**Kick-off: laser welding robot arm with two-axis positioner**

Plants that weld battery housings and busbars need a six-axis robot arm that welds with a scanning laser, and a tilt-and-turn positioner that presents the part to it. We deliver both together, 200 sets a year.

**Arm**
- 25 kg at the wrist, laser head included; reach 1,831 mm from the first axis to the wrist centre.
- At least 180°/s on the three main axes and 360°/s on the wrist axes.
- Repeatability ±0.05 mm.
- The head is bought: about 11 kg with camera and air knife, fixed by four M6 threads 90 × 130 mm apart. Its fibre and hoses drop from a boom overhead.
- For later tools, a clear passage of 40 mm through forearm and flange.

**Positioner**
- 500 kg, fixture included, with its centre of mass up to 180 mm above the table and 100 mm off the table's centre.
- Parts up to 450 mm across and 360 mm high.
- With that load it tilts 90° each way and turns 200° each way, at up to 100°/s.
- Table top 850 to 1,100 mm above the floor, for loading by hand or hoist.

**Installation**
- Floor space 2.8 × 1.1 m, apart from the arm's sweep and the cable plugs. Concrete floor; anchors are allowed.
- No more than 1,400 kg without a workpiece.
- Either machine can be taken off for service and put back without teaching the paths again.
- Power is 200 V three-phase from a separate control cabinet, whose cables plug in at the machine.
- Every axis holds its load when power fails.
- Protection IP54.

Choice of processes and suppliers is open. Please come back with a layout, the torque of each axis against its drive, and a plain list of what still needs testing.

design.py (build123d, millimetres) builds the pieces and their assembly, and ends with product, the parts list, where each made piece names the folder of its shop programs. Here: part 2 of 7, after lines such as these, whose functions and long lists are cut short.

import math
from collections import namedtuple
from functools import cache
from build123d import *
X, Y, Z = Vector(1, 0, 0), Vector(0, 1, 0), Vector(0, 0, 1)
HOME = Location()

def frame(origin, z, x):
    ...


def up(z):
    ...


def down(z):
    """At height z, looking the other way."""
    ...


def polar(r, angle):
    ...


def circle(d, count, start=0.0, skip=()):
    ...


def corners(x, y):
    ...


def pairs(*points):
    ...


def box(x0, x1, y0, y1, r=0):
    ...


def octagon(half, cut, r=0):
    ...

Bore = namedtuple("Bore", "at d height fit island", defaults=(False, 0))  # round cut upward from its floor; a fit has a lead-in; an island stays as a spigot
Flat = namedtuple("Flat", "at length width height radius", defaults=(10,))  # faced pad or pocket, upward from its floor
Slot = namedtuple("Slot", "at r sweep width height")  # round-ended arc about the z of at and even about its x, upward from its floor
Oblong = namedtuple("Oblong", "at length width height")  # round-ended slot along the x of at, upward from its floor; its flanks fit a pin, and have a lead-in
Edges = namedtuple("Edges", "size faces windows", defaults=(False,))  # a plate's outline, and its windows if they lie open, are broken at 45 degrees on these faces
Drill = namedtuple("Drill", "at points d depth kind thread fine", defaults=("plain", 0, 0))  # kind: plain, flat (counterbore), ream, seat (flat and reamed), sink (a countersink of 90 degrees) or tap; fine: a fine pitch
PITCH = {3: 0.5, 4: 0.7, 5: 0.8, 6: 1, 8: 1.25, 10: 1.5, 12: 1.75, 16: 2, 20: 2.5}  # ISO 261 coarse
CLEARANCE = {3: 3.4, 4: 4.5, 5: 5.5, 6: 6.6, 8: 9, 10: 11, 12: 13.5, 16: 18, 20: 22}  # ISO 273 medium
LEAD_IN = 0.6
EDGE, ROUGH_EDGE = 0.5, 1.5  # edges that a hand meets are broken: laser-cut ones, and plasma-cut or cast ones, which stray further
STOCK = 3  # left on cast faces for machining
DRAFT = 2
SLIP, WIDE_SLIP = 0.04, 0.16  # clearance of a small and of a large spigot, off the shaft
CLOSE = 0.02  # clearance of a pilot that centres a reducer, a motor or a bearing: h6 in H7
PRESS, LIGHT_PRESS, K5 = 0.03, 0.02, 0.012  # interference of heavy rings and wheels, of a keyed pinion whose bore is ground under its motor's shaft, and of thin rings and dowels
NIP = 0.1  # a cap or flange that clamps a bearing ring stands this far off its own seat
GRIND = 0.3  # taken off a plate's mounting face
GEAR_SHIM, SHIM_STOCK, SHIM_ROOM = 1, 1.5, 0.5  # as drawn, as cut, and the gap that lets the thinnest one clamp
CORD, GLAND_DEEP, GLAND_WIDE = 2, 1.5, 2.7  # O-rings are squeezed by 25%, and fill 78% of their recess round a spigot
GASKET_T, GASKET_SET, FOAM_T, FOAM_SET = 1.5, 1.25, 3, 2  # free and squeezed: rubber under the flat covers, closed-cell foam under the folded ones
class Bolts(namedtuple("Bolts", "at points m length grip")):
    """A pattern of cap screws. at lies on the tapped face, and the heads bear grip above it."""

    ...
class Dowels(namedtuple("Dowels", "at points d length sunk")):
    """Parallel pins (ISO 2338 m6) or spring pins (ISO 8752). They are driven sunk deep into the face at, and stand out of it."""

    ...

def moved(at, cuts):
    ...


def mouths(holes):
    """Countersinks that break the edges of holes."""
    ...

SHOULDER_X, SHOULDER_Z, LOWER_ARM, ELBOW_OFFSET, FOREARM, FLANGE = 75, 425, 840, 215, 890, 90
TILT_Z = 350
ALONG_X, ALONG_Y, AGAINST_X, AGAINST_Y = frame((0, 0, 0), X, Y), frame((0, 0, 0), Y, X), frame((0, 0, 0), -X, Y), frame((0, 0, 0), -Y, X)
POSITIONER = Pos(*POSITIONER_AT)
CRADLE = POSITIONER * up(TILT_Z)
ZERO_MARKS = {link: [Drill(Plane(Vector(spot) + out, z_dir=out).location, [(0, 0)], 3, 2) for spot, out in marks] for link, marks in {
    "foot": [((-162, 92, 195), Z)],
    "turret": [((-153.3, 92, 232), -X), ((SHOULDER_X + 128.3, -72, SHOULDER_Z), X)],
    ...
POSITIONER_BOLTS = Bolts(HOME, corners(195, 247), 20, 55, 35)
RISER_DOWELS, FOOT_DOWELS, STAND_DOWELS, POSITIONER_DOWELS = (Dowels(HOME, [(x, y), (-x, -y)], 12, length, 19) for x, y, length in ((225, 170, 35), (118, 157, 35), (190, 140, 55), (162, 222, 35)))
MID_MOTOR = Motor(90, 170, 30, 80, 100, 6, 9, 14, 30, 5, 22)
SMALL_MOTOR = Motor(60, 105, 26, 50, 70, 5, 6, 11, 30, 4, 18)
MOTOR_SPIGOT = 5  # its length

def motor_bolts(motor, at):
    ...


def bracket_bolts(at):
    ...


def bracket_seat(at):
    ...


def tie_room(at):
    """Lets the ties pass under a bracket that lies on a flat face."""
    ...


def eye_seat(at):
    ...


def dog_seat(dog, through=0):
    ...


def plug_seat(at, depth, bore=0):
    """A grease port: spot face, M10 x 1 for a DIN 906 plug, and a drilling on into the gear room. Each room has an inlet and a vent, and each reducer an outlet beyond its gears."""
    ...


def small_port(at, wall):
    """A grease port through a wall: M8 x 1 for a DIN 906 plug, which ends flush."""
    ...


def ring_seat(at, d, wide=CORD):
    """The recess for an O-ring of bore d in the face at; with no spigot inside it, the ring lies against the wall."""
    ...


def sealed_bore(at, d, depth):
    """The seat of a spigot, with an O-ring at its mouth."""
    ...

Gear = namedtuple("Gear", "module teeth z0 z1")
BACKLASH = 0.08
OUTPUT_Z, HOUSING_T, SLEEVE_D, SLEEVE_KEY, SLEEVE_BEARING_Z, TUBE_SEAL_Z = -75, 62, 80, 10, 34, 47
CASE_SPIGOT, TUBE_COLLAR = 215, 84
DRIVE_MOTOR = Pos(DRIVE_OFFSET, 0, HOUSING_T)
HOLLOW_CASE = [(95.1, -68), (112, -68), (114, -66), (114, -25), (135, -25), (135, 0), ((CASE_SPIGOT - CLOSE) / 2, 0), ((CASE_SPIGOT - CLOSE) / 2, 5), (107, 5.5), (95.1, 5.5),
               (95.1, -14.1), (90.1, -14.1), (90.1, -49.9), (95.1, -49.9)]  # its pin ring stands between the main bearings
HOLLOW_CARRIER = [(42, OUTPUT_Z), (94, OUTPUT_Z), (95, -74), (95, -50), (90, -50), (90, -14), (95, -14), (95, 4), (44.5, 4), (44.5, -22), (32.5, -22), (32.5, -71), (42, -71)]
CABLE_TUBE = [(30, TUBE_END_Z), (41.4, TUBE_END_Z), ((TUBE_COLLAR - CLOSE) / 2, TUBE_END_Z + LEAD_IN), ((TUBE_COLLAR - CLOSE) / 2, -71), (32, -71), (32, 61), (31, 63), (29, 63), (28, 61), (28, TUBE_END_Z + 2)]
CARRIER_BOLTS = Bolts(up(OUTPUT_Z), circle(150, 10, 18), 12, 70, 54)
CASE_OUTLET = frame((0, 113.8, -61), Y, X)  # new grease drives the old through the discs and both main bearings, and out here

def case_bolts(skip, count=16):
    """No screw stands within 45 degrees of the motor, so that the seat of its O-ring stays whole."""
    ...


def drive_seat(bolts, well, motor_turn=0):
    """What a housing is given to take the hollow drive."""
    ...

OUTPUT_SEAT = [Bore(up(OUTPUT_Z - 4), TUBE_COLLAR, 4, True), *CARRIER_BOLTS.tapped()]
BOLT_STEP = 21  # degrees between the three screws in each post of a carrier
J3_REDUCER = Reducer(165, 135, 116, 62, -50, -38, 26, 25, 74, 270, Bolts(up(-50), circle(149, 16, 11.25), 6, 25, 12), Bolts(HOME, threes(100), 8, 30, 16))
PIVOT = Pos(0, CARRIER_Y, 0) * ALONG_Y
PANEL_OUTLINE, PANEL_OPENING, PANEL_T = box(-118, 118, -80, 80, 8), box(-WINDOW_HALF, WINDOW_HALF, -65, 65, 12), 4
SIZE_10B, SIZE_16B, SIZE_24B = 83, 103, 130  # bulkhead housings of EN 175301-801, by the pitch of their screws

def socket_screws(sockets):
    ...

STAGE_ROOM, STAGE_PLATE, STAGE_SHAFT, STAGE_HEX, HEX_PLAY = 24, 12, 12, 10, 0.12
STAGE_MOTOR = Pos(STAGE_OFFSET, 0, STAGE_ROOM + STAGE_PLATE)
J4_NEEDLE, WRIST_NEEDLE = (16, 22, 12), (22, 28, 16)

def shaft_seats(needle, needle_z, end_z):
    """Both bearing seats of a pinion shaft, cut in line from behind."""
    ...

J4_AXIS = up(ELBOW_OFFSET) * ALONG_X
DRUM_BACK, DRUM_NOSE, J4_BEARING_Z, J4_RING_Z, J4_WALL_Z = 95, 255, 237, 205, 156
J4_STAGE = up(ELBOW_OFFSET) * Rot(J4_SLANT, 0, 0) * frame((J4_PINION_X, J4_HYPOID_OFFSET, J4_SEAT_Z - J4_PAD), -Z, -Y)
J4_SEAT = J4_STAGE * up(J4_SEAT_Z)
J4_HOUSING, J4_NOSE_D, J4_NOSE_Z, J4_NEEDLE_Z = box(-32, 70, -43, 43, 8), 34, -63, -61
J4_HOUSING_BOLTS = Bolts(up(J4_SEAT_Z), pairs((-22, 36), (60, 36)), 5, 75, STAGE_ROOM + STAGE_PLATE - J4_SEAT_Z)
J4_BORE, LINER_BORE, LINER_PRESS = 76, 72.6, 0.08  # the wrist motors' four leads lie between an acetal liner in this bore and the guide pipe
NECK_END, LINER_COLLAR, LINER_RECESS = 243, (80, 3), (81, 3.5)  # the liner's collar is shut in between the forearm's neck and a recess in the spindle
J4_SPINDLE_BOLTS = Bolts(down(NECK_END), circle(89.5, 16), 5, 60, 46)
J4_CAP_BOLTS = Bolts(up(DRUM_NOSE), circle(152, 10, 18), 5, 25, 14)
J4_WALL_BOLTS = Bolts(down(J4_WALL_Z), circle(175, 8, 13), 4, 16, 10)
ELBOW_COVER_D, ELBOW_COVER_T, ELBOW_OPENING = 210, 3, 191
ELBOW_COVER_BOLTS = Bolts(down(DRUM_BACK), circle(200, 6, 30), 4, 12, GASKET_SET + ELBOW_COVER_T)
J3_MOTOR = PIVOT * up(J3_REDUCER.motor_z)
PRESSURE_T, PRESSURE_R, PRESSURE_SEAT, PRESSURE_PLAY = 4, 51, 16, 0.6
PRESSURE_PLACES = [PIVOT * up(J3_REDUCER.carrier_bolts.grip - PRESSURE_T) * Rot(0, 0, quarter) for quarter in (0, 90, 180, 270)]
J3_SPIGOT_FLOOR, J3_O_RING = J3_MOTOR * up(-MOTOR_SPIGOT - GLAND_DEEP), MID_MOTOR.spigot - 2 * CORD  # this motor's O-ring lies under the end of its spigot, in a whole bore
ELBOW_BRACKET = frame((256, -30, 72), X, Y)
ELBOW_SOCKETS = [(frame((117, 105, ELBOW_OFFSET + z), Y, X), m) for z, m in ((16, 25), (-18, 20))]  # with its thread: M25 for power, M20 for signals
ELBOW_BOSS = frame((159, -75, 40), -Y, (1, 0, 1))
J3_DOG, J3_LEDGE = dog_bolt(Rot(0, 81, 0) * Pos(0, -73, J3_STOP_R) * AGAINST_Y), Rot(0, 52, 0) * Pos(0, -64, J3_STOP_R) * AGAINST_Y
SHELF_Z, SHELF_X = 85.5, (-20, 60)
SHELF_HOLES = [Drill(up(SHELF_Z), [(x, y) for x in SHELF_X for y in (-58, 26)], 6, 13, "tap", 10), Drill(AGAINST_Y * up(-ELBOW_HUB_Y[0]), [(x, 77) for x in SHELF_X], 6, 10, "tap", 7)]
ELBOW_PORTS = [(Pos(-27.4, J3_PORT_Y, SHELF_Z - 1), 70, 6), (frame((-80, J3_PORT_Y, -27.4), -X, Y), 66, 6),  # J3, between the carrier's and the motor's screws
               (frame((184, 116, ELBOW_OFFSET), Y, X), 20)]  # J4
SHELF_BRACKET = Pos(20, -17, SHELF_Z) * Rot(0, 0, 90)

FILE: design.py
ELBOW_CUTS = [*moved(PIVOT, [Bore(down(-4), J3_REDUCER.body + 6, 27), Bore(down(0), J3_REDUCER.carrier, 4, True), *J3_REDUCER.carrier_bolts.clear(J3_REDUCER.carrier_bolts.grip - PRESSURE_T)]),
              *(Slot(at, PRESSURE_R, 2 * BOLT_STEP, PRESSURE_SEAT, 16) for at in PRESSURE_PLACES),
              Bore(J3_MOTOR, 132, 8), Bore(J3_SPIGOT_FLOOR, MID_MOTOR.spigot, MOTOR_SPIGOT + GLAND_DEEP, True), ring_seat(PIVOT * down(0), J3_REDUCER.o_ring), *motor_bolts(MID_MOTOR, J3_MOTOR).tapped(),
              *moved(J4_AXIS, [Bore(up(DRUM_NOSE), 190, 10), Bore(up(J4_BEARING_Z), 140, 18, True), Bore(up(220), 128, 17), *J4_CAP_BOLTS.tapped(),
                               Bore(down(DRUM_BACK), 240, 10), Bore(down(J4_WALL_Z), ELBOW_OPENING, 61), Bore(down(172), 164, 16, True), *J4_WALL_BOLTS.tapped(), *ELBOW_COVER_BOLTS.tapped()]),
              *moved(J4_SEAT, [Flat(Pos(15, 0), 118, 104, 10), *sealed_bore(HOME, J4_NOSE_D, 45), Drill(up(-45), [(0, 0)], 24, 20, "flat")]), *moved(J4_STAGE, J4_HOUSING_BOLTS.tapped()),
              *bracket_seat(ELBOW_BRACKET), *(cut for at, m in ELBOW_SOCKETS for cut in [Drill(at * up(12), [(0, 0)], m + 11, 12, "flat"), Drill(at, [(0, 0)], m, 24, "tap", 15, 1.5)]),
              Flat(ELBOW_BOSS, 70, 40, 6), Drill(ELBOW_BOSS, [(-13, 0), (13, 0)], 6, 10, "tap", 7), *(cut for port in ELBOW_PORTS for cut in plug_seat(*port)),
              *dog_seat(J3_DOG),
              Flat(Pos(10, -17, SHELF_Z), 130, 150, 8), *SHELF_HOLES, *bracket_bolts(SHELF_BRACKET).tapped(), *tie_room(SHELF_BRACKET)]

# ---- Forearm: x along it, the cover toward -y ----
FORE_START, FORE_END, FORE_WALL, NECK_D = 280, 648, 6, 110
WRIST_START = FORE_END + STAGE_PLATE
SLEEVE_PRESS = 0.2  # a thin stainless sleeve is stretched over the neck, for the lip seal to run on
# x, crown y, crown half width, half width, y where the cover's facet starts, cover y, cover half width
FORE_ROWS = [(FORE_START, 58, 28, 69, -46, -68, 40), (340, 57, 36, 85, -100, -140, 48), (585, 56, 36, 85, -102, -140, 48), (FORE_END + 14, 56, 36, 82, -104, -140, 50)]
FORE_NOSE = [(578, 66), (624, 6, 20), (700, 3), (700, 66)]
FORE_NECK = [(0, 238), (53, 240), (53, 249), (59, 250), (59, 276), (57, 296), (0, 296)]
SEAM_SLOPE, SEAM_START = 7, 16
SEAM = Pos(FORE_START, -44, 0) * Rot(0, 0, -SEAM_SLOPE) * AGAINST_Y
COVER_BOLTS = Bolts(HOME, pairs((38, 72), (106, 77), (222, 77), (332, 76)), 5, 16, 7)
FORE_CHEEK, CHEEK_PROUD = [(548, 0), (618, -74, 14), (FORE_END + 10, -74), (FORE_END + 10, 0)], 1.5  # the sides stand proud toward the wrist
FORE_PAD = box(284, 330, -12, 12, 4)
CONDUIT_D, CONDUIT_BORE, CONDUIT_TO, CONDUIT_PITCH = 58, 50, 780, 8
CUFF_D, CUFF_FROM, CUFF_TO = 61, 580, 626  # the conduit's smooth end fills the forearm's nose, and turns on the guide pipe
WRIST_PLATE = [(4, -81, 4), (4, -26.5), (-26.5, -26.5, 26), (-26.5, 26.5, 26), (4, 26.5), (4, 81, 4), (-104, 79, 14), (-140, 50, 14), (-140, -50, 14), (-104, -79, 14)]
PLATE_AT = Pos(FORE_END, 0, 0) * ALONG_X
PLATE_BOLTS = Bolts(HOME, pairs((-70, 72.5)), 5, 16, 6)
WRIST_BOLTS = Bolts(HOME, pairs((-12, 46), (-12, 68)), 6, 40, STAGE_PLATE + 14)
WRIST_BACK_BOLTS = Bolts(down(STAGE_PLATE), pairs((-113, 56)), 6, 25, STAGE_PLATE)
WRIST_DOWELS = [(-36, 62), (-36, -54)]
PINION_Y, PINION_Z, STAGE_LEAN = (-106, -110), 26, 12
WRIST_STAGES = [frame((WRIST_START + STAGE_ROOM, y, side * PINION_Z), -X, (0, *polar(1, side * STAGE_LEAN))) for y, side in zip(PINION_Y, (1, -1))]
WRIST_MOTORS = [frame((stage * STAGE_MOTOR).position, -X, -Y) for stage in WRIST_STAGES]
FORE_CLIPS = [frame((420, 8, side * 60), -Y, X * -side) for side in (1, -1)]
CLIP_BOLT = Bolts(HOME, [(0, 0)], 5, 10, 3)
CLIP_REACH, CLIP_HEIGHTS = 22, (9, 20)
LINER_END = 294
J4_LINER = [(LINER_BORE / 2 + 0.4, 147), (J4_BORE / 2 - 0.15 - LEAD_IN, 147), (J4_BORE / 2 - 0.15, 148.5), (J4_BORE / 2 - 0.15, NECK_END - LINER_COLLAR[1]), (LINER_COLLAR[0] / 2, NECK_END - LINER_COLLAR[1]), (LINER_COLLAR[0] / 2, NECK_END),
            ((J4_BORE + LINER_PRESS) / 2, NECK_END), ((J4_BORE + LINER_PRESS) / 2, LINER_END - 1.5), (J4_BORE / 2 - 0.3, LINER_END), (LINER_BORE / 2 + 0.5, LINER_END), (LINER_BORE / 2, LINER_END - 3), (LINER_BORE / 2, 148)]
FORE_CUTS = [Flat(SEAM * Pos(SEAM_START + 205, 0, 0), 410, 250, 60), Flat(PLATE_AT * Pos(-45, 0, 0), 150, 200, 8), Bore(ALONG_X * up(575), CUFF_D, FORE_END - 575),
             *moved(ALONG_X, [Bore(down(NECK_END), 130, 8), Bore(down(293), J4_BORE, 50, True), Bore(down(253), 150, 10, True, 100), Bore(down(FORE_START - 1), 156, 26, True, NECK_D), *J4_SPINDLE_BOLTS.tapped()]),
             *moved(PLATE_AT, [*PLATE_BOLTS.tapped(), *WRIST_BOLTS.tapped()]), *moved(SEAM, COVER_BOLTS.tapped()),
             *(cut for at in FORE_CLIPS for cut in moved(at, [Bore(HOME, 28, 6), *CLIP_BOLT.tapped()]))]
FORE_COVER_CUTS = [Flat(Pos(195, 0, 0) * down(0), 450, 230, 8), Flat(Pos(SEAM_START + 0.5, 0, 20) * AGAINST_X, 200, 80, 10), *COVER_BOLTS.spotted(75, 16),
                   *moved(SEAM.inverse(), [Flat(PLATE_AT * Pos(-110, 0, -0.5), 90, 230, 14)])]
WRIST_PLATE_CUTS = [*moved(PLATE_AT.inverse(), [cut for at in WRIST_MOTORS for cut in [*sealed_bore(at, SMALL_MOTOR.spigot, STAGE_PLATE + 0.5), *motor_bolts(SMALL_MOTOR, at).tapped(STAGE_PLATE)]]),
                    *PLATE_BOLTS.sunk(STAGE_PLATE), *WRIST_BOLTS.clear(STAGE_PLATE), *WRIST_BACK_BOLTS.clear(), Drill(down(0), [(y, -z) for y, z in WRIST_DOWELS], 4, STAGE_PLATE + 1, "ream")]

# ---- Wrist frame and J5: z outward from the wrist centre, toward the cover ----
J5_AXIS = Pos(FOREARM, 0, 0) * AGAINST_Y
J5_INNER, J5_BEARING_Z, J5_RING_Z, J5_OUTER = 64, 72, 85, 128
# The rings are drawn to the roots of their teeth, and the pinions to their tips. J5's teeth rise to 99.5, and J6's shaft passes over them at 101
J5_ROOT_Z, J6_ROOT_Z = 95.5, 101
J5_PINION_HEAD, J6_PINION_HEAD = (-146, -166, 20), (-146, -192, 18)
PILOT = 4  # each output gear is centred by a spigot this far inside its bearing
# Two spring dowels key it: they give to the pitch of its hardened holes, and shear at over three times the peak torque
# x, inner y, outer y, half height, inner corner, outer corner
WRIST_ROWS = [(WRIST_START - 5, 5, -141, 81, 8, 32), (675, -4, -140, 79, 10, 32), (700, -36, -138, 73, 16, 30), (750, -47, -135, 64, 20, 24), (790, -59.5, -134, 66, 14, 18),
              (840, -59.5, -133, 77, 10, 10), (FOREARM, -59.5, -133, 82, 10, 8)]
WRIST_ROOM = box(716, 770, -120, -64, 10)
WRIST_PAD = box(FOREARM + 73, FOREARM + 84.5, -106, -73, 4)
WRIST_NEEDLE_Z = -136
CROSS_BEARING, CROSS_BEARING_Z = (15, 35, 11.75), (69.75, 73.25)  # two 30202 back to back: 8 kN at peak against 14 static
CUP_R, CUP_W, CUP_RACE = (CROSS_BEARING[1] - PRESS) / 2, 10, (13.6, 15.8)
J5_HUB = [(18.1, 58), (31.4, 58), (31.98, 58.6), (31.98, 62), (49, 62), (49, 71), (48.5, J5_BEARING_Z), (45, J5_BEARING_Z), (45, 79.9), (44.4, J5_RING_Z - PILOT - SHIM_ROOM),
          (24, J5_RING_Z - PILOT - SHIM_ROOM), (24, J5_RING_Z - NIP), (18.1, J5_RING_Z - NIP), (CUP_R, 84.3), (CUP_R, CROSS_BEARING_Z[1]), (15, CROSS_BEARING_Z[1]), (15, CROSS_BEARING_Z[0]), (CUP_R, CROSS_BEARING_Z[0]), (CUP_R, 58.6)]
J5_HUB_BOLTS = Bolts(up(62), circle(76, 8, 22.5), 5, 40, 27)
J5_DOWELS = Dowels(up(62), circle(76, 2, 90), 6, 35, 8)  # through ring gear and hub into the wrist body
J5_HUB_CUTS = [*J5_HUB_BOLTS.clear(19), *J5_DOWELS.reamed(19, 0)]
J5_RING = [(25, J5_RING_Z - PILOT), (44.4, J5_RING_Z - PILOT), (45, 81.6), (45, J5_RING_Z + GEAR_SHIM), (50, J5_RING_Z + GEAR_SHIM), (50, 90), (59, 90), (59, J5_ROOT_Z), (47, J5_ROOT_Z + 0.5), (47, 89), (25, 89)]
J5_RING_CUTS = [*J5_HUB_BOLTS.clear(), *J5_DOWELS.reamed(27, 19)]
J5_SHIM, CROSS_SHIM, BEVEL_SHIM = (90.3, 98), (15.3, 21), (80.3, 88)
J5_KEEPER, J5_KEEPER_T = (138, 109), 4
J5_KEEPER_BOLTS = Bolts(up(J5_RING_Z), circle(127, 8), 4, 12, J5_KEEPER_T)
# J6's ring gear slides onto the cross shaft's spline (DIN 5480 15 x 1 x 13) without a press, and comes off again for its shim. At the peak of 73 N m the flanks bear 100 MPa
# The lock nut clamps gear, cones and spacer against the shaft's shoulder, and the spacer is ground to the bearings' preload. At the last fitting, retaining compound fills the spline's play.
CROSS_D, CROSS_NUT_Z = CROSS_BEARING[0], 100
CROSS_SPLINE, SPLINE_SHAFT, SPLINE_HUB, SPLINE_PLAY = Gear(1, 13, J5_RING_Z, CROSS_NUT_Z - 1), (12.8, 14.8), (13, 15), 0.04  # the small and the large diameter of each
CROSS_SPACER, SPACER_Z = (CROSS_D + 0.5, 21, 5.5), CROSS_BEARING_Z[0] - 1
CROSS_SHIMS_Z = (CROSS_BEARING_Z[0] - CROSS_BEARING[2] - GEAR_SHIM, J5_RING_Z)  # behind the bevel pinion, and under the ring gear
J6_RING = [(7.8, J5_RING_Z + GEAR_SHIM), (11.5, J5_RING_Z + GEAR_SHIM), (11.5, 87), (18, 87), (18, 95.5), (41, 95.5), (41, J6_ROOT_Z), (29, J6_ROOT_Z + 0.5), (29, CROSS_NUT_Z), (6.3, CROSS_NUT_Z), (6.3, 87)]
BEVEL_PINION = [(0, 37), (24, 37), (29.6, 45.4), (27, 50), (10.5, 52), (10.5, CROSS_SHIMS_Z[0]), (7.51, CROSS_SHIMS_Z[0]), (7.51, 70), (CROSS_D / 2, 72), (CROSS_D / 2, CROSS_SPLINE.z0), (6, CROSS_SPLINE.z0), (6, 117), (0, 117)]
WRIST_COVER, WRIST_COVER_T = [(80, -84, 78), (80, 84, 78), (-40, 76, 90), (-118, 0, 48), (-40, -76, 90)], 10
WRIST_COVER_BOLTS = Bolts(up(J5_OUTER), [*circle(149, 6, 0, (3,)), (-86, 0)], 4, 12, 4)
WRIST_CUTS = [Flat(PLATE_AT * Pos(-68, 0) * down(STAGE_PLATE), 180, 200, 8), Bore(ALONG_X * down(715), CONDUIT_D + 8, 55), Flat(frame((WRIST_START + 39, -25, 0), Y, X), 50, 200, 34),
              *moved(PLATE_AT, [*WRIST_BOLTS.clear_from_below(STAGE_PLATE), *WRIST_BACK_BOLTS.tapped(), Drill(down(STAGE_PLATE), [(y, -z) for y, z in WRIST_DOWELS], 4, 9, "ream")]),
              *(cut for at in WRIST_STAGES for cut in moved(at, shaft_seats(WRIST_NEEDLE, WRIST_NEEDLE_Z, -152))),
              *moved(J5_AXIS, [Bore(Pos(-5, 0, J5_OUTER), 196, 12), Bore(up(J5_RING_Z - NIP), 140, J5_OUTER - J5_RING_Z + NIP), Bore(up(J5_BEARING_Z), 115, 13 - NIP, True), Bore(up(J5_INNER - 4), 110, 12, True),
                               Bore(down(J5_INNER), 214, 14), *J5_KEEPER_BOLTS.tapped(), *WRIST_COVER_BOLTS.tapped()])]
WRIST_COVER_CUTS = [Flat(Pos(-10, 0, 0) * down(J5_OUTER), 220, 200, 8), *WRIST_COVER_BOLTS.spotted(14, 16)]
WRIST_PORTS = [Pos(0, y, J5_OUTER + WRIST_COVER_T) for y in (-50, 50)]
WRIST_PORT_HOLES = [plug_seat(at, 16)[1]._replace(thread=WRIST_COVER_T) for at in WRIST_PORTS]

# ---- Wrist body and J6: z from the wrist centre toward the flange ----
J6_BACK, J6_BEARING_Z, J6_FACE, J6_CAP_T = 16, 58, 71, 12
J6_JOINT_Z = J6_BEARING_Z + PILOT
J6_HOUSING, J6_CAP = octagon(64, 26, 10), octagon(61.5, 25, 10)
J6_LEG = [(-54, -50, 49), (30, -54), (30, 54), (-54, 50, 49)]
J6_CAP_BOLTS = Bolts(up(J6_FACE), [polar(r, corner + step) for corner in (45, 135, 225, 315) for r, step in ((63, -12), (62, 0), (63, 12))], 4, 16, 8)
BEVEL_WHEEL = [(26, J6_BACK), (28, J6_BACK), (29, J6_BACK + 2), (29, 25), (36.5, 25), (45, 30.7), (46, 34), (44, 38), (44, J6_BEARING_Z - GEAR_SHIM), (40, J6_BEARING_Z - GEAR_SHIM), (40, 61.4), (39.4, J6_JOINT_Z), (26, J6_JOINT_Z)]
TOOL_SPIGOT = 60
TOOL_FLANGE = [(26, J6_JOINT_Z + SHIM_ROOM), (39.4, J6_JOINT_Z + SHIM_ROOM), (40, 63.1), (40, J6_FACE), (45, J6_FACE), (45, 73), (47, 73), (48, 75), (48, 89.4), (47.4, FLANGE),
               ((TOOL_SPIGOT - SLIP) / 2, FLANGE), ((TOOL_SPIGOT - SLIP) / 2, FLANGE + 3.4), (29.4, FLANGE + PILOT), (27, FLANGE + PILOT), (26, FLANGE + 3)]
BEVEL_BOLTS = Bolts(up(J6_JOINT_Z), circle(70, 8, 22.5), 5, 30, 21)
BEVEL_DOWELS = Dowels(up(J6_JOINT_Z), circle(66, 2), 4, 16, 8)
BEVEL_WHEEL_CUTS = [*BEVEL_BOLTS.tapped(), *BEVEL_DOWELS.reamed(0, -8)]
ADAPTER_T = 12
TOOL_BOLTS = Bolts(HOME, circle(80, 8), 6, 20, ADAPTER_T)
TOOL_PIN_R, TOOL_PIN_ANGLE = 43.5, 13
TOOL_PIN = [polar(TOOL_PIN_R, TOOL_PIN_ANGLE)]
TOOL_FLANGE_CUTS = [*BEVEL_BOLTS.sunk(FLANGE - J6_JOINT_Z, d=9.5), *BEVEL_DOWELS.reamed_from_below(SHIM_ROOM, 8), *moved(up(FLANGE), [*TOOL_BOLTS.tapped(), Drill(HOME, TOOL_PIN, 4, 9, "ream")])]
J6_CAP_CUTS = [Bore(up(4), 108, 8, True), Bore(up(-0.5), 99, 4.5), *moved(up(-J6_FACE), J6_CAP_BOLTS.sunk(J6_CAP_T)), *ZERO_MARKS["J6 cap"]]
BEVEL_PORTS = [frame((40, 0, side * 63.2), Z * side, X) for side in (1, -1)]
BEVEL_PORT_HOLES = [small_port(at, 15) for at in BEVEL_PORTS]
WRIST_BODY_CUTS = [*moved(ALONG_X, [Bore(up(J6_FACE - NIP), 170, 8), Bore(up(J6_BEARING_Z), 110, 13 - NIP, True), Bore(up(22), 97, 36), Bore(up(J6_BACK - 1), 66, 7, True), *J6_CAP_BOLTS.tapped()]),
                   *moved(AGAINST_Y, [Flat(Pos(10, 0, 62), 160, 150, 10), Bore(up(35.5), 64, 26.5, True), *J5_HUB_BOLTS.tapped(17), *J5_DOWELS.reamed(0, -8)])]

# ---- Laser head: x to the right, y up, z out of the flange ----
ADAPTER = [(-52, -52, 50), (140, -52, 20), (140, -155), (270, -155), (270, 120, 10), (110, 120, 20), (60, 52, 20), (-52, 52, 50)]
ADAPTER_WINDOWS = [((0, 0), 52), ((205, 40), 70), ((205, -100), 60)]
HEAD_BOLTS = Bolts(down(ADAPTER_T), [(x, -y) for x in (158, 248) for y in (-30, 100)], 6, 20, ADAPTER_T / 2)  # sunk flush, to pass the forearm
BEAM_X, BEAM_Z, FIBRE_X, FIBRE_TOP = 205, 70, 111, 275
JET = frame((BEAM_X, -155, BEAM_Z), -Y, X)
JET_PLATE, JET_T, JET_HOLE, JET_POST_D, JET_POST = box(-62, 100, -BEAM_Z, 45, 6), 8, 70, 16, 80
NOZZLE_PLATE = box(-62, 100, -45, 45, 6)
JET_POSTS = pairs((-50, 33), (55, 33), (88, 33))
JET_BOLTS = Bolts(HOME, [(x, ADAPTER_T / 2 - BEAM_Z) for x in (-45, 0, 45)], 5, 20, JET_T)
POST_TOP_BOLTS = Bolts(down(JET_T), JET_POSTS, 5, 20, JET_T)
POST_FOOT_BOLTS = Bolts(up(JET_T + JET_POST), JET_POSTS, 5, 20, JET_T)
KNIFE_BOLTS = Bolts(down(JET_T), pairs((70, 12)), 5, 20, JET_T)
# The spigot alone centres the adapter. The pin only clocks it, in a slot that points at the axis: 0.04 of play across, and 1 each way along
PIN_SLOT = Oblong(Rot(0, 0, TOOL_PIN_ANGLE) * Pos(TOOL_PIN_R, 0) * down(9), 6, 4.05, 9)
ADAPTER_SEAT = [Bore(down(PILOT + 1), TOOL_SPIGOT, PILOT + 1, True), PIN_SLOT, HEAD_BOLTS.sunk(ADAPTER_T)[0]]
ADAPTER_CUTS = [*TOOL_BOLTS.clear(), *HEAD_BOLTS.clear_from_below(), *moved(JET, JET_BOLTS.tapped())]
ADAPTER_EDGES = Edges(EDGE, ["+Z", "-Z"], True)
POST = [(0, 0), (7.5, 0), (JET_POST_D / 2, 0.5), (JET_POST_D / 2, JET_POST - 0.5), (7.5, JET_POST), (0, JET_POST)]
POST_CUTS = [Drill(at, [(0, 0)], 5, 17, "tap", 14) for at in (down(0), up(JET_POST))]
JET_PLATE_CUTS = [*JET_BOLTS.clear(), Drill(up(JET_T), JET_POSTS + KNIFE_BOLTS.points, CLEARANCE[5], JET_T + 1)]
NOZZLE_PLATE_CUTS = [Drill(up(JET_T), JET_POSTS, CLEARANCE[5], JET_T + 1)]
CONTROL_X, HOSE_X, SENSOR_X, FILTER_X = 245, (352, 374), 365, 402
UPRIGHT = frame((0, 0, BEAM_Z), Y, X)
COLLIMATOR = [(0, 128), (10, 128), (10, 140), (25, 140), (25, 186), (22, 190), (10, 190), (10, 174), (0, 174)]
FIBRE_SOCKET = [(0, 178), (10, 178), (10, 190), (19, 190), (19, 214), (14, 218), (14, 232), (8, 232), (8, 216), (0, 216)]
FIBRE_PLUG = [(0, 220), (8, 220), (8, 232), (13, 232), (13, 268), (7, FIBRE_TOP), (0, FIBRE_TOP)]
SENSOR_TUBE = [(0, -89), (10, -89), (10, -105), (15, -105), (15, -20), (18, -20), (18, 45), (10, 45), (10, 57), (0, 57)]
SENSOR_HOOD = [(0, -135), (17, -135), (17, -105), (10, -105), (10, -93), (0, -93)]
AIR_FILTER = [(0, -50), (5, -50), (5, -38), (15, -32), (15, 15), (18, 15), (18, 45), (6, 45), (6, 57), (0, 57)]
FIBRE_PORT, SENSOR_PORT, FILTER_PORT = (Bolts(Pos(x, 0) * UPRIGHT * at, [(0, 0)], m, 12, 0) for x, at, m in ((FIBRE_X, up(140), 20), (SENSOR_X, down(45), 20), (FILTER_X, down(45), 12)))
GALVO_BOLTS = Bolts(Pos(181.5, 13, 125), corners(24, 25), 4, 30, 20)
CAMERA_BOLTS = Bolts(frame((265, 10, 71), X, Y), corners(20, 36), 5, 45, 35)

# ---- Positioner: z = 0 under its feet, the tilt axis along y ----
IDLE_CHEEK, DRIVE_CHEEK = (-315, -258, 130), (272, 330, 160)  # y from, y to, radius about the tilt axis
FRAME_HALF, FRAME_SWING = 140, 313  # the table's rim sweeps a radius of 286 about the tilt axis, and the fixture's corners 307
TUNNEL_TOP, WINDOW_SILL = 28, 22
FRAME_FOOT, FRAME_FOOT_H = (100, 228, 198, 300), 52
TILT_WIDER = 18  # the tilt's reducer has discs half as wide again as the others', for 1764 N m
TILT_OUTPUT = Pos(0, 326, 0) * frame((0, 0, 0), Y, -X)
TILT_DRIVE = TILT_OUTPUT * up(TILT_WIDER)
CRADLE_HALF, CRADLE_END, CRADLE_TOP = 108, TILT_OUTPUT.position.Y + OUTPUT_Z, 23
DUCT_ROOF = 5  # the cable duct is flattened where it runs under the cradle's milled face
TABLE_DRIVE = Rot(0, 0, 90) * down(CRADLE_TOP)
TILT_MOTOR, TABLE_MOTOR = (drive * DRIVE_MOTOR * Rot(0, 0, 180) for drive in (TILT_DRIVE, TABLE_DRIVE))
TILT_BOLTS, TABLE_BOLTS = case_bolts((0, 1, 15)), case_bolts((0, 1, 8, 15))
# Its case is centred in the frame's own bore and its carrier in the cradle's, each bored in line with the idle end
TILT_BORE, TILT_SPIGOT, TILT_OUTLET = 272, 110, up(-TILT_WIDER) * CASE_OUTLET


def widened(profile):
    return [(r, z - TILT_WIDER * (z < -23)) for r, z in profile]


TILT_CASE = [*widened(HOLLOW_CASE[:5]), (135, -26), ((TILT_BORE - CLOSE) / 2, -24), ((TILT_BORE - CLOSE) / 2, 0), *widened(HOLLOW_CASE[6:])]
TILT_CARRIER = widened([(TUBE_COLLAR / 2, OUTPUT_Z - 3.5), (TILT_SPIGOT / 2 - LEAD_IN, OUTPUT_Z - 3.5), ((TILT_SPIGOT - CLOSE) / 2, OUTPUT_Z - 2.9), ((TILT_SPIGOT - CLOSE) / 2, OUTPUT_Z), *HOLLOW_CARRIER[1:]])
TILT_TUBE = widened(CABLE_TUBE)
GEARCASE_SEAT, GEARCASE_FACE, GEARCASE_D = DRIVE_CHEEK[1] - round(TILT_DRIVE.position.Y), 34, 314
GEARCASE_BOLTS = Bolts(up(GEARCASE_SEAT), circle(293, 12, 15, (0, 11)), 8, 55, 39)
SHEET_T, SHEET_BEND = 1.5, 1.5
# Folded covers: a strip, given as its middle line (along, height), and two flanged walls that are welded to its edges all along.


def cover_wall(deep, flange):
    return [(-SHEET_T / 2, 0), (deep, 0), (deep, flange)]


def wall_places(at, line, half):
    """The walls on the -y and the +y edge of a strip."""
    x0, x1 = (x for x, height in line if height == 0)
    return [at * frame((x1 + SHEET_T / 2, -half, 0), -Y, Z), at * frame((x0 - SHEET_T / 2, half, 0), Y, Z)]


TILT_COVER_X, TILT_COVER_HALF, TILT_COVER_DEEP = (-114, 210), 112, 205
TILT_COVER_W = 2 * TILT_COVER_HALF - SHEET_T
TILT_COVER = [(TILT_COVER_X[0], TILT_COVER_DEEP), (TILT_COVER_X[0], 0), (TILT_COVER_X[1], 0), (TILT_COVER_X[1], TILT_COVER_DEEP)]
TILT_COVER_AT = down(GEARCASE_FACE + FOAM_SET + TILT_COVER_DEEP)
TILT_COVER_BOLTS = Bolts(up(GEARCASE_FACE), pairs((-82, 123), (24, 123), (185, 123)), 5, 12, FOAM_SET + SHEET_T)
TILT_WALL, TILT_WALL_L, TILT_WALLS = cover_wall(TILT_COVER_DEEP - SHEET_T / 2, 19), TILT_COVER_X[1] - TILT_COVER_X[0] + SHEET_T, wall_places(TILT_COVER_AT, TILT_COVER, TILT_COVER_HALF)
TILT_GASKET = (box(-121, 215, -131, 131, 14), [(-111, -110, 109), (205, -110, 4), (205, 110, 4), (-111, 110, 109)])  # it covers the wells of the case screws
PORT_D, PORT = 48, Pos(-20, 412, TILT_Z - TILT_COVER_HALF)  # a rubber boot leads from the tilt cover down to the junction box
GEARCASE_PORTS, CRADLE_PORTS = ([Pos(-30, side * y, z) for side in (1, -1)] for y, z in ((87, 43), (80, HOUSING_T - 1)))
TILT_ROOF_CUTS, TILT_FLOOR_CUTS = (moved(at.inverse(), TILT_COVER_BOLTS._replace(points=TILT_COVER_BOLTS.points[k::2]).clear()) for k, at in enumerate(TILT_WALLS))
TILT_FLOOR_CUTS += moved((up(TILT_Z) * TILT_DRIVE * TILT_WALLS[1]).inverse(), [Drill(PORT * up(1), [(0, 0)], PORT_D, 3)])
GEARCASE_PLATE = box(-121, 217, -134, 134, 14)
GEARCASE_CUTS = [Flat(Pos(30, 0) * down(GEARCASE_SEAT), 420, 350, 8), Bore(down(0), TILT_BORE + 2, -GEARCASE_SEAT), *drive_seat(TILT_BOLTS, 70),
                 Flat(DRIVE_MOTOR * Pos(8, 0), 156, 170, 8), *GEARCASE_BOLTS.spotted(52), *TILT_COVER_BOLTS.tapped(), *(cut for at in GEARCASE_PORTS for cut in plug_seat(at, 16))]
JUNCTION_HALF, JUNCTION_WIDE, JUNCTION_DEEP, JUNCTION_Z = 79, 117, 110, 98
JUNCTION_W = 2 * JUNCTION_HALF - SHEET_T
JUNCTION_BOX = [(side * x, height) for side in (-1, 1) for x, height in [(JUNCTION_WIDE, 0), (JUNCTION_WIDE, JUNCTION_DEEP), (JUNCTION_WIDE + 18, JUNCTION_DEEP)][::side]]
JUNCTION_AT = frame((0, DRIVE_CHEEK[1] + FOAM_SET + JUNCTION_DEEP + SHEET_T / 2, JUNCTION_Z), -Y, X)
JUNCTION_WALL, JUNCTION_WALL_L, JUNCTION_WALLS = cover_wall(JUNCTION_DEEP, 12), 2 * JUNCTION_WIDE + SHEET_T, wall_places(JUNCTION_AT, JUNCTION_BOX, JUNCTION_HALF)
JUNCTION_BOLTS = Bolts(down(FOAM_SET + JUNCTION_DEEP + SHEET_T / 2), corners(127, 60), 5, 12, FOAM_SET + SHEET_T)
JUNCTION_GASKET = (box(-136, 136, -91, 91, 6), box(-112, 112, -76, 76, 4))
BOOT_L = TILT_Z - TILT_COVER_HALF - JUNCTION_Z - JUNCTION_HALF
BOOT_END = [(PORT_D / 2 + r, z) for r, z in ((-3, -2.25), (2, -2.25), (2, -0.75), (0, -0.75), (0, 0.75), (4, 0.75), (4, 3), (-0.5, 5))]
BOOT = [*((r, -z) for r, z in BOOT_END), *((r, z - BOOT_L) for r, z in BOOT_END[::-1])]
JUNCTION_ROOF_CUTS = moved(JUNCTION_WALLS[1].inverse(), [Drill(PORT * up(1 - BOOT_L), [(0, 0)], PORT_D, 3)])
JUNCTION_SOCKETS = [((-40, 0), SIZE_16B), ((40, 0), SIZE_10B)]
CLINCH_NUT = [(2, -0.9), (2.7, -0.9), (2.7, 0), (3.95, 0), (3.95, 2), (2, 2)]
JUNCTION_SOCKET_BOLTS = Bolts(up(PANEL_T), socket_screws(JUNCTION_SOCKETS), 4, 8, 4)
# Tilt cover and junction box go on empty and stay on. The leads are laid and plugged through a hatch in each; the box's lid carries the sockets. z = 0 on the sheet
HATCH, HATCH_WINDOW = box(-107, 107, -70, 70, 8), box(-92, 92, -55, 55, 8)
HATCH_BOLTS = Bolts(HOME, [*corners(100, 63), (0, 63), (0, -63), (100, 0), (-100, 0)], 4, 12, FOAM_SET + PANEL_T)
TILT_HATCH, JUNCTION_HATCH = Pos(10, TILT_COVER_W / 2) * down(-SHEET_T / 2) * Rot(0, 0, 90), down(-SHEET_T / 2)
HATCHES = [POSITIONER * JUNCTION_AT * JUNCTION_HATCH, CRADLE * TILT_DRIVE * TILT_COVER_AT * Pos(0, -TILT_COVER_W / 2) * TILT_HATCH]
SOCKET_PLATE = HATCHES[0] * up(FOAM_SET)


def clinch_holes(at, bolts):
    return [Drill(at, bolts.points, 5.4, 2 * SHEET_T)]


JUNCTION_CUTS, TILT_COVER_CUTS = JUNCTION_BOLTS.clear() + clinch_holes(JUNCTION_HATCH, HATCH_BOLTS), clinch_holes(TILT_HATCH, HATCH_BOLTS)
FRAME_EARTH_BOLT = Bolts(frame((-80, DRIVE_CHEEK[1], 140), Y, (1, 0, -1)), [(0, 0)], 5, 10, 0.6)  # behind the hatch
IDLE = Pos(0, IDLE_CHEEK[0], 0) * AGAINST_Y  # z = 0 on the idle cheek's outer face
# The idle bearing stands on a k5 seat against a shoulder. Its outer ring floats in the frame, since the reducer's main bearings locate the cradle
TRUNNION_Z, IDLE_BEARING, IDLE_FLOAT = -69, (80, 110, 16), 1
IDLE_BEARING_Z = -IDLE_BEARING[2] - IDLE_FLOAT

TRUNNION = [(23, TRUNNION_Z), (39.4, TRUNNION_Z), (40 - CLOSE / 2, TRUNNION_Z + 0.6), (40 - CLOSE / 2, -46), (44, -42), (44, IDLE_BEARING_Z), (40 + K5 / 2, IDLE_BEARING_Z), (40 + K5 / 2, -0.6),
            (39.4, 0), (24, 0), (22, -2), (22, TRUNNION_Z + 1)]
TRUNNION_BOLTS = Bolts(up(TRUNNION_Z), circle(62, 6), 8, 80, -TRUNNION_Z)
IDLE_CAP, IDLE_CAP_T = (140, 102), 4
IDLE_CAP_BOLTS = Bolts(HOME, circle(126, 4, 45), 5, 12, IDLE_CAP_T)
SIDE_COVER = [(-108, -322, 14), (108, -322, 14), (108, 18, 30), (44, 92, 24), (-44, 92, 24), (-108, 18, 30)]
SIDE_FLANGE = [(-127, -336, 10), (127, -336, 10), (125, 28, 50), (54, 112, 50), (-54, 112, 50), (-125, 28, 50)]
SIDE_COVER_H, SIDE_COVER_WALL, SIDE_FLANGE_T = 42, 5, 8
SIDE_COVER_BOLTS = Bolts(HOME, [(side * x, y) for x, y in ((117, -300), (117, -200), (117, -100), (117, 10), (36, 102)) for side in (1, -1)], 5, 16, 6)
SIDE_COVER_CUTS = [Flat(Pos(0, -112, 0) * down(0), 290, 480, 8), *SIDE_COVER_BOLTS.spotted(12)]
FRAME_EYES = [Pos(0, -287, TILT_Z + IDLE_CHEEK[2] - 4), Pos(0, 300, TILT_Z + DRIVE_CHEEK[2] + 4)]
FRAME_BRACKETS = [IDLE * Pos(0, 200, -20) * Rot(0, 0, 90), *(Pos(0, y, 0) * down(TUNNEL_TOP - 5) * Rot(0, 0, 90) for y in (-175, 190))]
FRAME_FEET_CUTS = [POSITIONER_BOLTS._replace(points=[p for p in POSITIONER_BOLTS.points if p[0] * side > 0]).spotted(60, through=FRAME_FOOT_H) for side in (1, -1)]
FRAME_CUTS = [Flat(down(0), 490, 700, 8), *POSITIONER_DOWELS.reamed_from_below(0, FRAME_FOOT_H),
              *FRAME_FEET_CUTS[0], *FRAME_FEET_CUTS[1], *(cut for at in FRAME_EYES for cut in eye_seat(at)), *(cut for at in FRAME_BRACKETS for cut in bracket_seat(at)),
              *moved(up(TILT_Z) * IDLE, [Flat(Pos(0, -105, 0), 330, 530, 22), Bore(up(IDLE_BEARING_Z - IDLE_FLOAT), IDLE_BEARING[1], IDLE_FLOAT - IDLE_BEARING_Z, True), Bore(up(-66), 102, 48), *IDLE_CAP_BOLTS.tapped(), *SIDE_COVER_BOLTS.tapped()]),
              *moved(up(TILT_Z) * TILT_DRIVE, [Flat(Pos(0, -90, GEARCASE_SEAT), 380, 560, 22), Bore(up(GEARCASE_SEAT - 75), TILT_BORE, 75, True), *GEARCASE_BOLTS.tapped()]),
              *moved(JUNCTION_AT, JUNCTION_BOLTS.tapped()), *FRAME_EARTH_BOLT.tapped()]
CRADLE_COVER, CRADLE_WALL = [(-158, 198), (-158, 0), (196, 0), (196, 145)], box(-178, 178, -10, 215, 2)
CRADLE_COVER_AT = Pos(CRADLE_HALF, 0, -243) * Rot(0, 0, 90)
CRADLE_COVER_BOLTS = [Bolts(frame((side * CRADLE_HALF, 19, -29), X * side, Y * -side), [(-155, 0), (155, 0)], 5, 12, SHEET_T) for side in (1, -1)]
TABLE_LID, TABLE_WINDOW, TABLE_DRAIN = box(5, 174, 12, 205, 4), box(22, 157, 29, 188, 6), ((-135, 200), 12)  # in the front wall
TABLE_LID_BOLTS = Bolts(HOME, [(x, y) for x in (14, 165) for y in (21, 196)], 4, 8, SHEET_T)
TABLE_LID_AT, TABLE_FRONT_CUTS = CRADLE_COVER_BOLTS[0].at * up(SHEET_T), clinch_holes(up(SHEET_T), TABLE_LID_BOLTS)
RATING_PLATE, RATING_T = box(-20, 20, -27.5, 27.5, 2), 0.5
RATING_AT = frame((DRIVE_CHEEK[2] + 9, 303, -STOCK), (TILT_Z + DRIVE_CHEEK[2] + STOCK, 0, 12), Y) * Pos(0, 138)  # on the drafted side of the drive cheek
BRUSH_AT, EARTH_HOLE = Pos(-60, -150, CRADLE_TOP), (-5, -146)
EARTH_BOLT = Bolts(Pos(45, -146, CRADLE_TOP), [(0, 0)], 5, 10, 0.6)
BRUSH_BOLTS = Bolts(HOME, [(-22, 0), (22, 0)], 5, 16, 6)
CRADLE_JIG_HOLES = [*(cut for bolts in CRADLE_COVER_BOLTS for cut in bolts.tapped()), *ZERO_MARKS["cradle"]]
CRADLE_BRACKET = Pos(0, -70, 0) * down(CRADLE_TOP - HOUSING_T) * Rot(0, 0, 90)
CRADLE_CUTS = [Flat(Pos(0, -4, CRADLE_TOP), 310, 330, 20), Flat(Pos(0, 224, 87), 120, 90, 8), Flat(TABLE_DRIVE * DRIVE_MOTOR, 136, 250, 60), Drill(up(CRADLE_TOP), [EARTH_HOLE], 12, 12), *moved(TABLE_DRIVE, drive_seat(TABLE_BOLTS, 66)),
               *moved(TILT_OUTPUT, [Bore(up(OUTPUT_Z), 220, 10), Bore(up(OUTPUT_Z - 4), TILT_SPIGOT, 4, True), *CARRIER_BOLTS.tapped()]), *moved(IDLE, [Bore(up(TRUNNION_Z + 4), 130, 10), Bore(up(TRUNNION_Z), 80, 4, True), *TRUNNION_BOLTS.tapped()]),
               *(Flat(Pos(side * (CRADLE_HALF + 11), 19) * down(-17), 22, 410, 30) for side in (1, -1)), *moved(BRUSH_AT, BRUSH_BOLTS.tapped()), *EARTH_BOLT.tapped(), *bracket_seat(CRADLE_BRACKET), *tie_room(CRADLE_BRACKET),
               *(cut for at in CRADLE_PORTS for cut in plug_seat(TABLE_DRIVE * at, 31))]
TABLE = CRADLE * up(CRADLE_TOP - OUTPUT_Z)
TABLE_D, FACEPLATE_T, TOP_T, TABLE_BORE = 500, 30 - 2 * GRIND, 12, 56
TABLE_EDGES, FACEPLATE_EDGES = Edges(EDGE, ["+Z"], True), Edges(ROUGH_EDGE, ["-Z"])
TOP_BOLTS = Bolts(up(FACEPLATE_T), circle(450, 8, 22.5), 6, 16, 5)
FIXTURE, FIXTURE_T = box(-140, 70, -215, 215, 20), 40  # its corners stay within the table's rim, to pass the cheeks
FIXTURE_AT = up(FACEPLATE_T + TOP_T)
FIXTURE_BOLTS = Bolts(up(FACEPLATE_T), pairs((-120, 100), (50, 100)), 10, 50, TOP_T + 24)
FIXTURE_GRID = [(x, y) for x in (-90, -40, 10) for y in range(-25, 201, 45)]
COUPON, COUPON_T = box(-106, -8, -200, -70), 2
STRAP, STRAP_T = box(-70, 70, -13, 13, 4), 6
STRAPS = [Pos(-57, y, FIXTURE_T + COUPON_T) for y in (-185, -85)]
STRAP_BOLTS = Bolts(up(-COUPON_T), [(-55, 0), (55, 0)], 6, 20, STRAP_T + COUPON_T)
FACEPLATE_SEAT, FACEPLATE_HOLES = moved(up(OUTPUT_Z - CRADLE_TOP) * TABLE_DRIVE, OUTPUT_SEAT), [*TOP_BOLTS.tapped(), *FIXTURE_BOLTS.tapped(FACEPLATE_T), *ZERO_MARKS["faceplate"]]
TOP_CUTS = moved(up(-FACEPLATE_T), [*TOP_BOLTS.sunk(TOP_T), *FIXTURE_BOLTS.clear(TOP_T)])
FIXTURE_CUTS = [*moved(FIXTURE_AT.inverse(), FIXTURE_BOLTS.sunk(TOP_T + FIXTURE_T, TOP_T)), Drill(up(FIXTURE_T), FIXTURE_GRID, 8, 20, "tap", 16), *(cut for at in STRAPS for cut in moved(at, STRAP_BOLTS.tapped()))]
FIXTURE_CUTS += mouths(cut for cut in FIXTURE_CUTS if cut.kind != "plain")


# ---- Sketches and features that the pieces share ----
def outline(points, at=HOME):
    """A closed sketch through (x, y) or (x, y, corner radius)."""
    spots, stops = [Vector(p[0], p[1]) for p in points], []
    for k, p in enumerate(points):
        here, radius = spots[k], p[2] if len(p) > 2 else 0
        back, on = (spots[k - 1] - here).normalized(), (spots[(k + 1) % len(spots)] - here).normalized()
        half = math.radians(back.get_angle(on)) / 2
        if radius:
            run = radius / math.tan(half)
            stops.append((here + back * run, here + (back + on).normalized() * (radius / math.sin(half) - radius), here + on * run))
        else:
            stops.append((here,))
    edges = []
    for stop, following in zip(stops, stops[1:] + stops[:1]):
        if len(stop) == 3:
            edges.append(Edge.make_three_point_arc(*stop))
        edges.append(Edge.make_line(stop[-1], following[0]))
    return Face(Wire(edges)).moved(at)


def disc(d, at=HOME):
    return Face(Wire.make_circle(d / 2)).moved(at)


def kidney(r, sweep, width):
    """A round-ended arc of a ring, even about x."""
    def spot(side, out, on=0):
        return (Rot(0, 0, side * sweep / 2) * Pos(r + out * width / 2, side * on * width / 2)).position

    return Face(Wire([Edge.make_three_point_arc(*spots) for side in (1, -1)
                      for spots in ((spot(-side, side), spot(0, side), spot(side, side)), (spot(side, side), spot(side, 0, 1), spot(side, -side)))]))


def oblong(length, width):
    """A round-ended slot along x."""
    run, r = (length - width) / 2, width / 2
    return Face(Wire([edge for side in (1, -1) for edge in (Edge.make_three_point_arc((side * run, -side * r), (side * length / 2, 0), (side * run, side * r)),
                                                            Edge.make_line((side * run, side * r), (-side * run, side * r)))]))


def spline_teeth(spline, root_d, tip_d, play=0):
    """The section of a splined shaft, or with play of the hole in its hub. The flanks of 30 degrees are drawn straight"""
    pitch_r = spline.module * spline.teeth / 2
    flank = [(d / 2, (math.pi * spline.module / 2 + play) / 2 - (d / 2 - pitch_r) * math.tan(math.radians(30 - 90 / spline.teeth))) for d in (root_d, tip_d)]
    tooth = [(r, side * math.degrees(math.asin(half / r))) for side in (-1, 1) for r, half in flank[::-side]]
    return [polar(r, angle + k * 360 / spline.teeth) for k in range(spline.teeth) for r, angle in tooth]


def hexagon(flats):
    return circle(flats / math.cos(math.radians(30)), 6)


def turn(profile, at=HOME, mode=Mode.ADD):
    """Revolves a profile (radius, z) about the z of at."""
    return revolve(outline(profile, at * Plane.XZ.location), Axis(at.position, Plane(at).z_dir), mode=mode)


def pad(points, z0, z1, at=HOME, mode=Mode.ADD):
    """Extrudes an outline from z0 to z1."""
    return extrude(outline(points, at * up(z0)), z1 - z0, dir=Plane(at).z_dir, mode=mode)


def pierce(points, d, z0, z1, at=HOME):
    extrude([disc(d, at * Pos(x, y, z0)) for x, y in points], z1 - z0, dir=Plane(at).z_dir, mode=Mode.SUBTRACT)


def drafted(points, z0, z1, at=HOME, edge=0, draft=DRAFT):
    """A cast block: the outline at z = 0, drawn in toward z0 and z1, with rounded edges."""
    face = outline(points)
    face = face if face.normal_at().Z > 0 else -face
    with BuildPart() as block:
        for side, height in ((face, z1), (-face, -z0)):
            if height:
                extrude(side, height, taper=draft)
        ends = [f for f in block.faces().filter_by(Plane.XY) if abs(f.center().Z) > 1.5 * edge]
        if edge:
            fillet([e for f in ends for e in f.edges()], edge)
    return block.part.moved(at)


def ridged(x0, x1, half):
    """An outline that gives two ends their draft on both sides of a parting."""
    back = half * math.tan(math.radians(1.3))
    return [(x1, 0), (x1 - back, half), (x0 + back, half), (x0, 0), (x0 + back, -half), (x1 - back, -half)]


def blend(builder, radius):
    """The foundry's fillet along the edges that the last feature made."""
    fillet(builder.edges(Select.NEW), radius)


def revolved(profile, at):
    return Solid.revolve(outline(profile, Plane.XZ.location), 360, Axis.Z).moved(at)


def cutters(cut):
    """The room that a machined feature takes away."""
    if isinstance(cut, Flat):
        return [Solid.extrude(outline(box(-cut.length / 2, cut.length / 2, -cut.width / 2, cut.width / 2, cut.radius)), Z * cut.height).moved(cut.at)]
    if isinstance(cut, Slot):
        return [Solid.extrude(kidney(cut.r, cut.sweep, cut.width), Z * cut.height).moved(cut.at)]
    if isinstance(cut, Oblong):
        slot, mouth = oblong(cut.length, cut.width), oblong(cut.length + 2 * LEAD_IN, cut.width + 2 * LEAD_IN)
        lead_in = Solid.extrude_taper(mouth, Z * LEAD_IN, 45).moved(down(cut.height))
        return [Solid.extrude(slot, Z * cut.height).fuse(lead_in).moved(cut.at)]
    r = cut.d / 2
    if isinstance(cut, Bore):
        top, inner = cut.height, cut.island / 2
        wall = [(r, top - LEAD_IN), (r + LEAD_IN, top)] if cut.fit and not inner else [(r, top)]
        core = [(inner - LEAD_IN, top), (inner, top - LEAD_IN)] if cut.fit and inner else [(inner, top)]
        return [revolved([(inner, 0), (r, 0), *wall, *core], cut.at)]
    if cut.kind == "tap":
        core = tap_drill(cut) / 2
        wall = [(r, -cut.thread), (core, -cut.thread), (core, -cut.depth), (0, -cut.depth - 0.6 * core)]
    elif cut.kind == "sink":
        wall = [(0, -cut.depth)]
    elif cut.kind == "seat":  # the reamer stops short of the floor
        wall = [(r, 0.5 - cut.depth), (r - 0.125, 0.5 - cut.depth), (r - 0.125, -cut.depth), (0, -cut.depth)]
    else:
        wall = [(r, -cut.depth), (0, -cut.depth - (0 if cut.kind == "flat" else 0.6 * r))]
    return [revolved([(0, 0), (r, 0), *wall], cut.at * Pos(x, y, 0)) for x, y in cut.points]


def pitch(cut):
    return cut.fine or PITCH[cut.d]


def tap_drill(cut):
    return cut.d - pitch(cut)


def machine(cuts):
    """Takes faces, bores and holes out of the piece in hand."""
    for cut in cuts:
        add(cutters(cut), mode=Mode.SUBTRACT, clean=False)


def eased(rows, count, places=None):
    """count rows at even steps, on curves that pass through the given ones and never overshoot them."""
    places = places or list(range(len(rows)))
    steps = [b - a for a, b in zip(places, places[1:])]
    rates = [[(v - u) / h for u, v in zip(a, b)] for a, b, h in zip(rows, rows[1:], steps)]
    slopes = [rates[0], *([2 * p * q / (p + q) if p * q > 0 else 0 for p, q in zip(a, b)] for a, b in zip(rates, rates[1:])), rates[-1]]
    out = []
    for i in range(count):
        s = places[0] + (places[-1] - places[0]) * i / (count - 1)
        k = max(j for j in range(len(steps)) if places[j] <= s)
        t, h = (s - places[k]) / steps[k], steps[k]
        out.append([(1 + 2 * t) * (1 - t) ** 2 * a + t * (1 - t) ** 2 * h * p + t * t * (3 - 2 * t) * b + t * t * (t - 1) * h * q
                    for a, b, p, q in zip(rows[k], rows[k + 1], slopes[k], slopes[k + 1])])
    return out


def strip(line, t, bend):
    """The section of a folded strip, from its middle line."""
    spots, sides = [Vector(*p) for p in line], ([], [])
    ways = [(b - a).normalized() for a, b in zip(spots, spots[1:])]
    for k, here in enumerate(spots):
        before, after = ways[max(k - 1, 0)], ways[min(k, len(ways) - 1)]
        out = Z.cross(before + after) / (1 + before.dot(after))
        left = before.cross(after).Z
        for side, sign in zip(sides, (1, -1)):
            spot = here + out * (sign * t / 2)
            side.append((spot.X, spot.Y, 0 if abs(left) < 1e-6 else bend if left * sign > 0 else bend + t))
    return sides[0] + sides[1][::-1]


def tooth_gaps(gear):
    """Cuts involute teeth of 20 degrees; a tooth stands on +x."""
    pitch_r = gear.module * gear.teeth / 2
    base_r, root_r, over_r = pitch_r * math.cos(math.radians(20)), pitch_r - 1.25 * gear.module, pitch_r + 1.1 * gear.module

    def half_gap(r):
        lean = math.acos(min(base_r / r, 1))
        gap = (math.pi * gear.module / 2 + BACKLASH) / (2 * pitch_r)
        return math.degrees(gap + math.tan(lean) - lean - math.tan(math.radians(20)) + math.radians(20))

    left, right = ([Vector(*polar(r, side * half_gap(r))) for r in (root_r, pitch_r, over_r)] for side in (1, -1))
    gap = Face(Wire([Edge.make_three_point_arc(*right), Edge.make_line(right[2], left[2]), Edge.make_three_point_arc(*left[::-1]), Edge.make_line(left[0], right[0])]))
    gaps = [gap.moved(up(gear.z0) * Rot(0, 0, (k + 0.5) * 360 / gear.teeth)) for k in range(gear.teeth)]
    extrude(gaps, gear.z1 - gear.z0, dir=Z, mode=Mode.SUBTRACT)


def key_top(shaft, key):
    """How far a DIN 6885 key stands from the axis."""
    return shaft / 2 + 0.375 * key


def keyway(shaft, key, z0, z1, at=HOME):
    pad(box(0, key_top(shaft, key) + 0.3, -key / 2, key / 2), z0, z1, at, Mode.SUBTRACT)


def bracket_boss(at, deep):
    """The cast pad under a cable bracket."""
    return drafted(box(-25, 25, -13, 13, 10), 0, deep + STOCK, at * up(-deep))


Casting = namedtuple("Casting", "body cores")  # the outer body with its stock, and the sand cores with their prints


def pour(casting):
    add(casting.body, clean=False)
    for core in casting.cores:
        add(core, mode=Mode.SUBTRACT, clean=False)
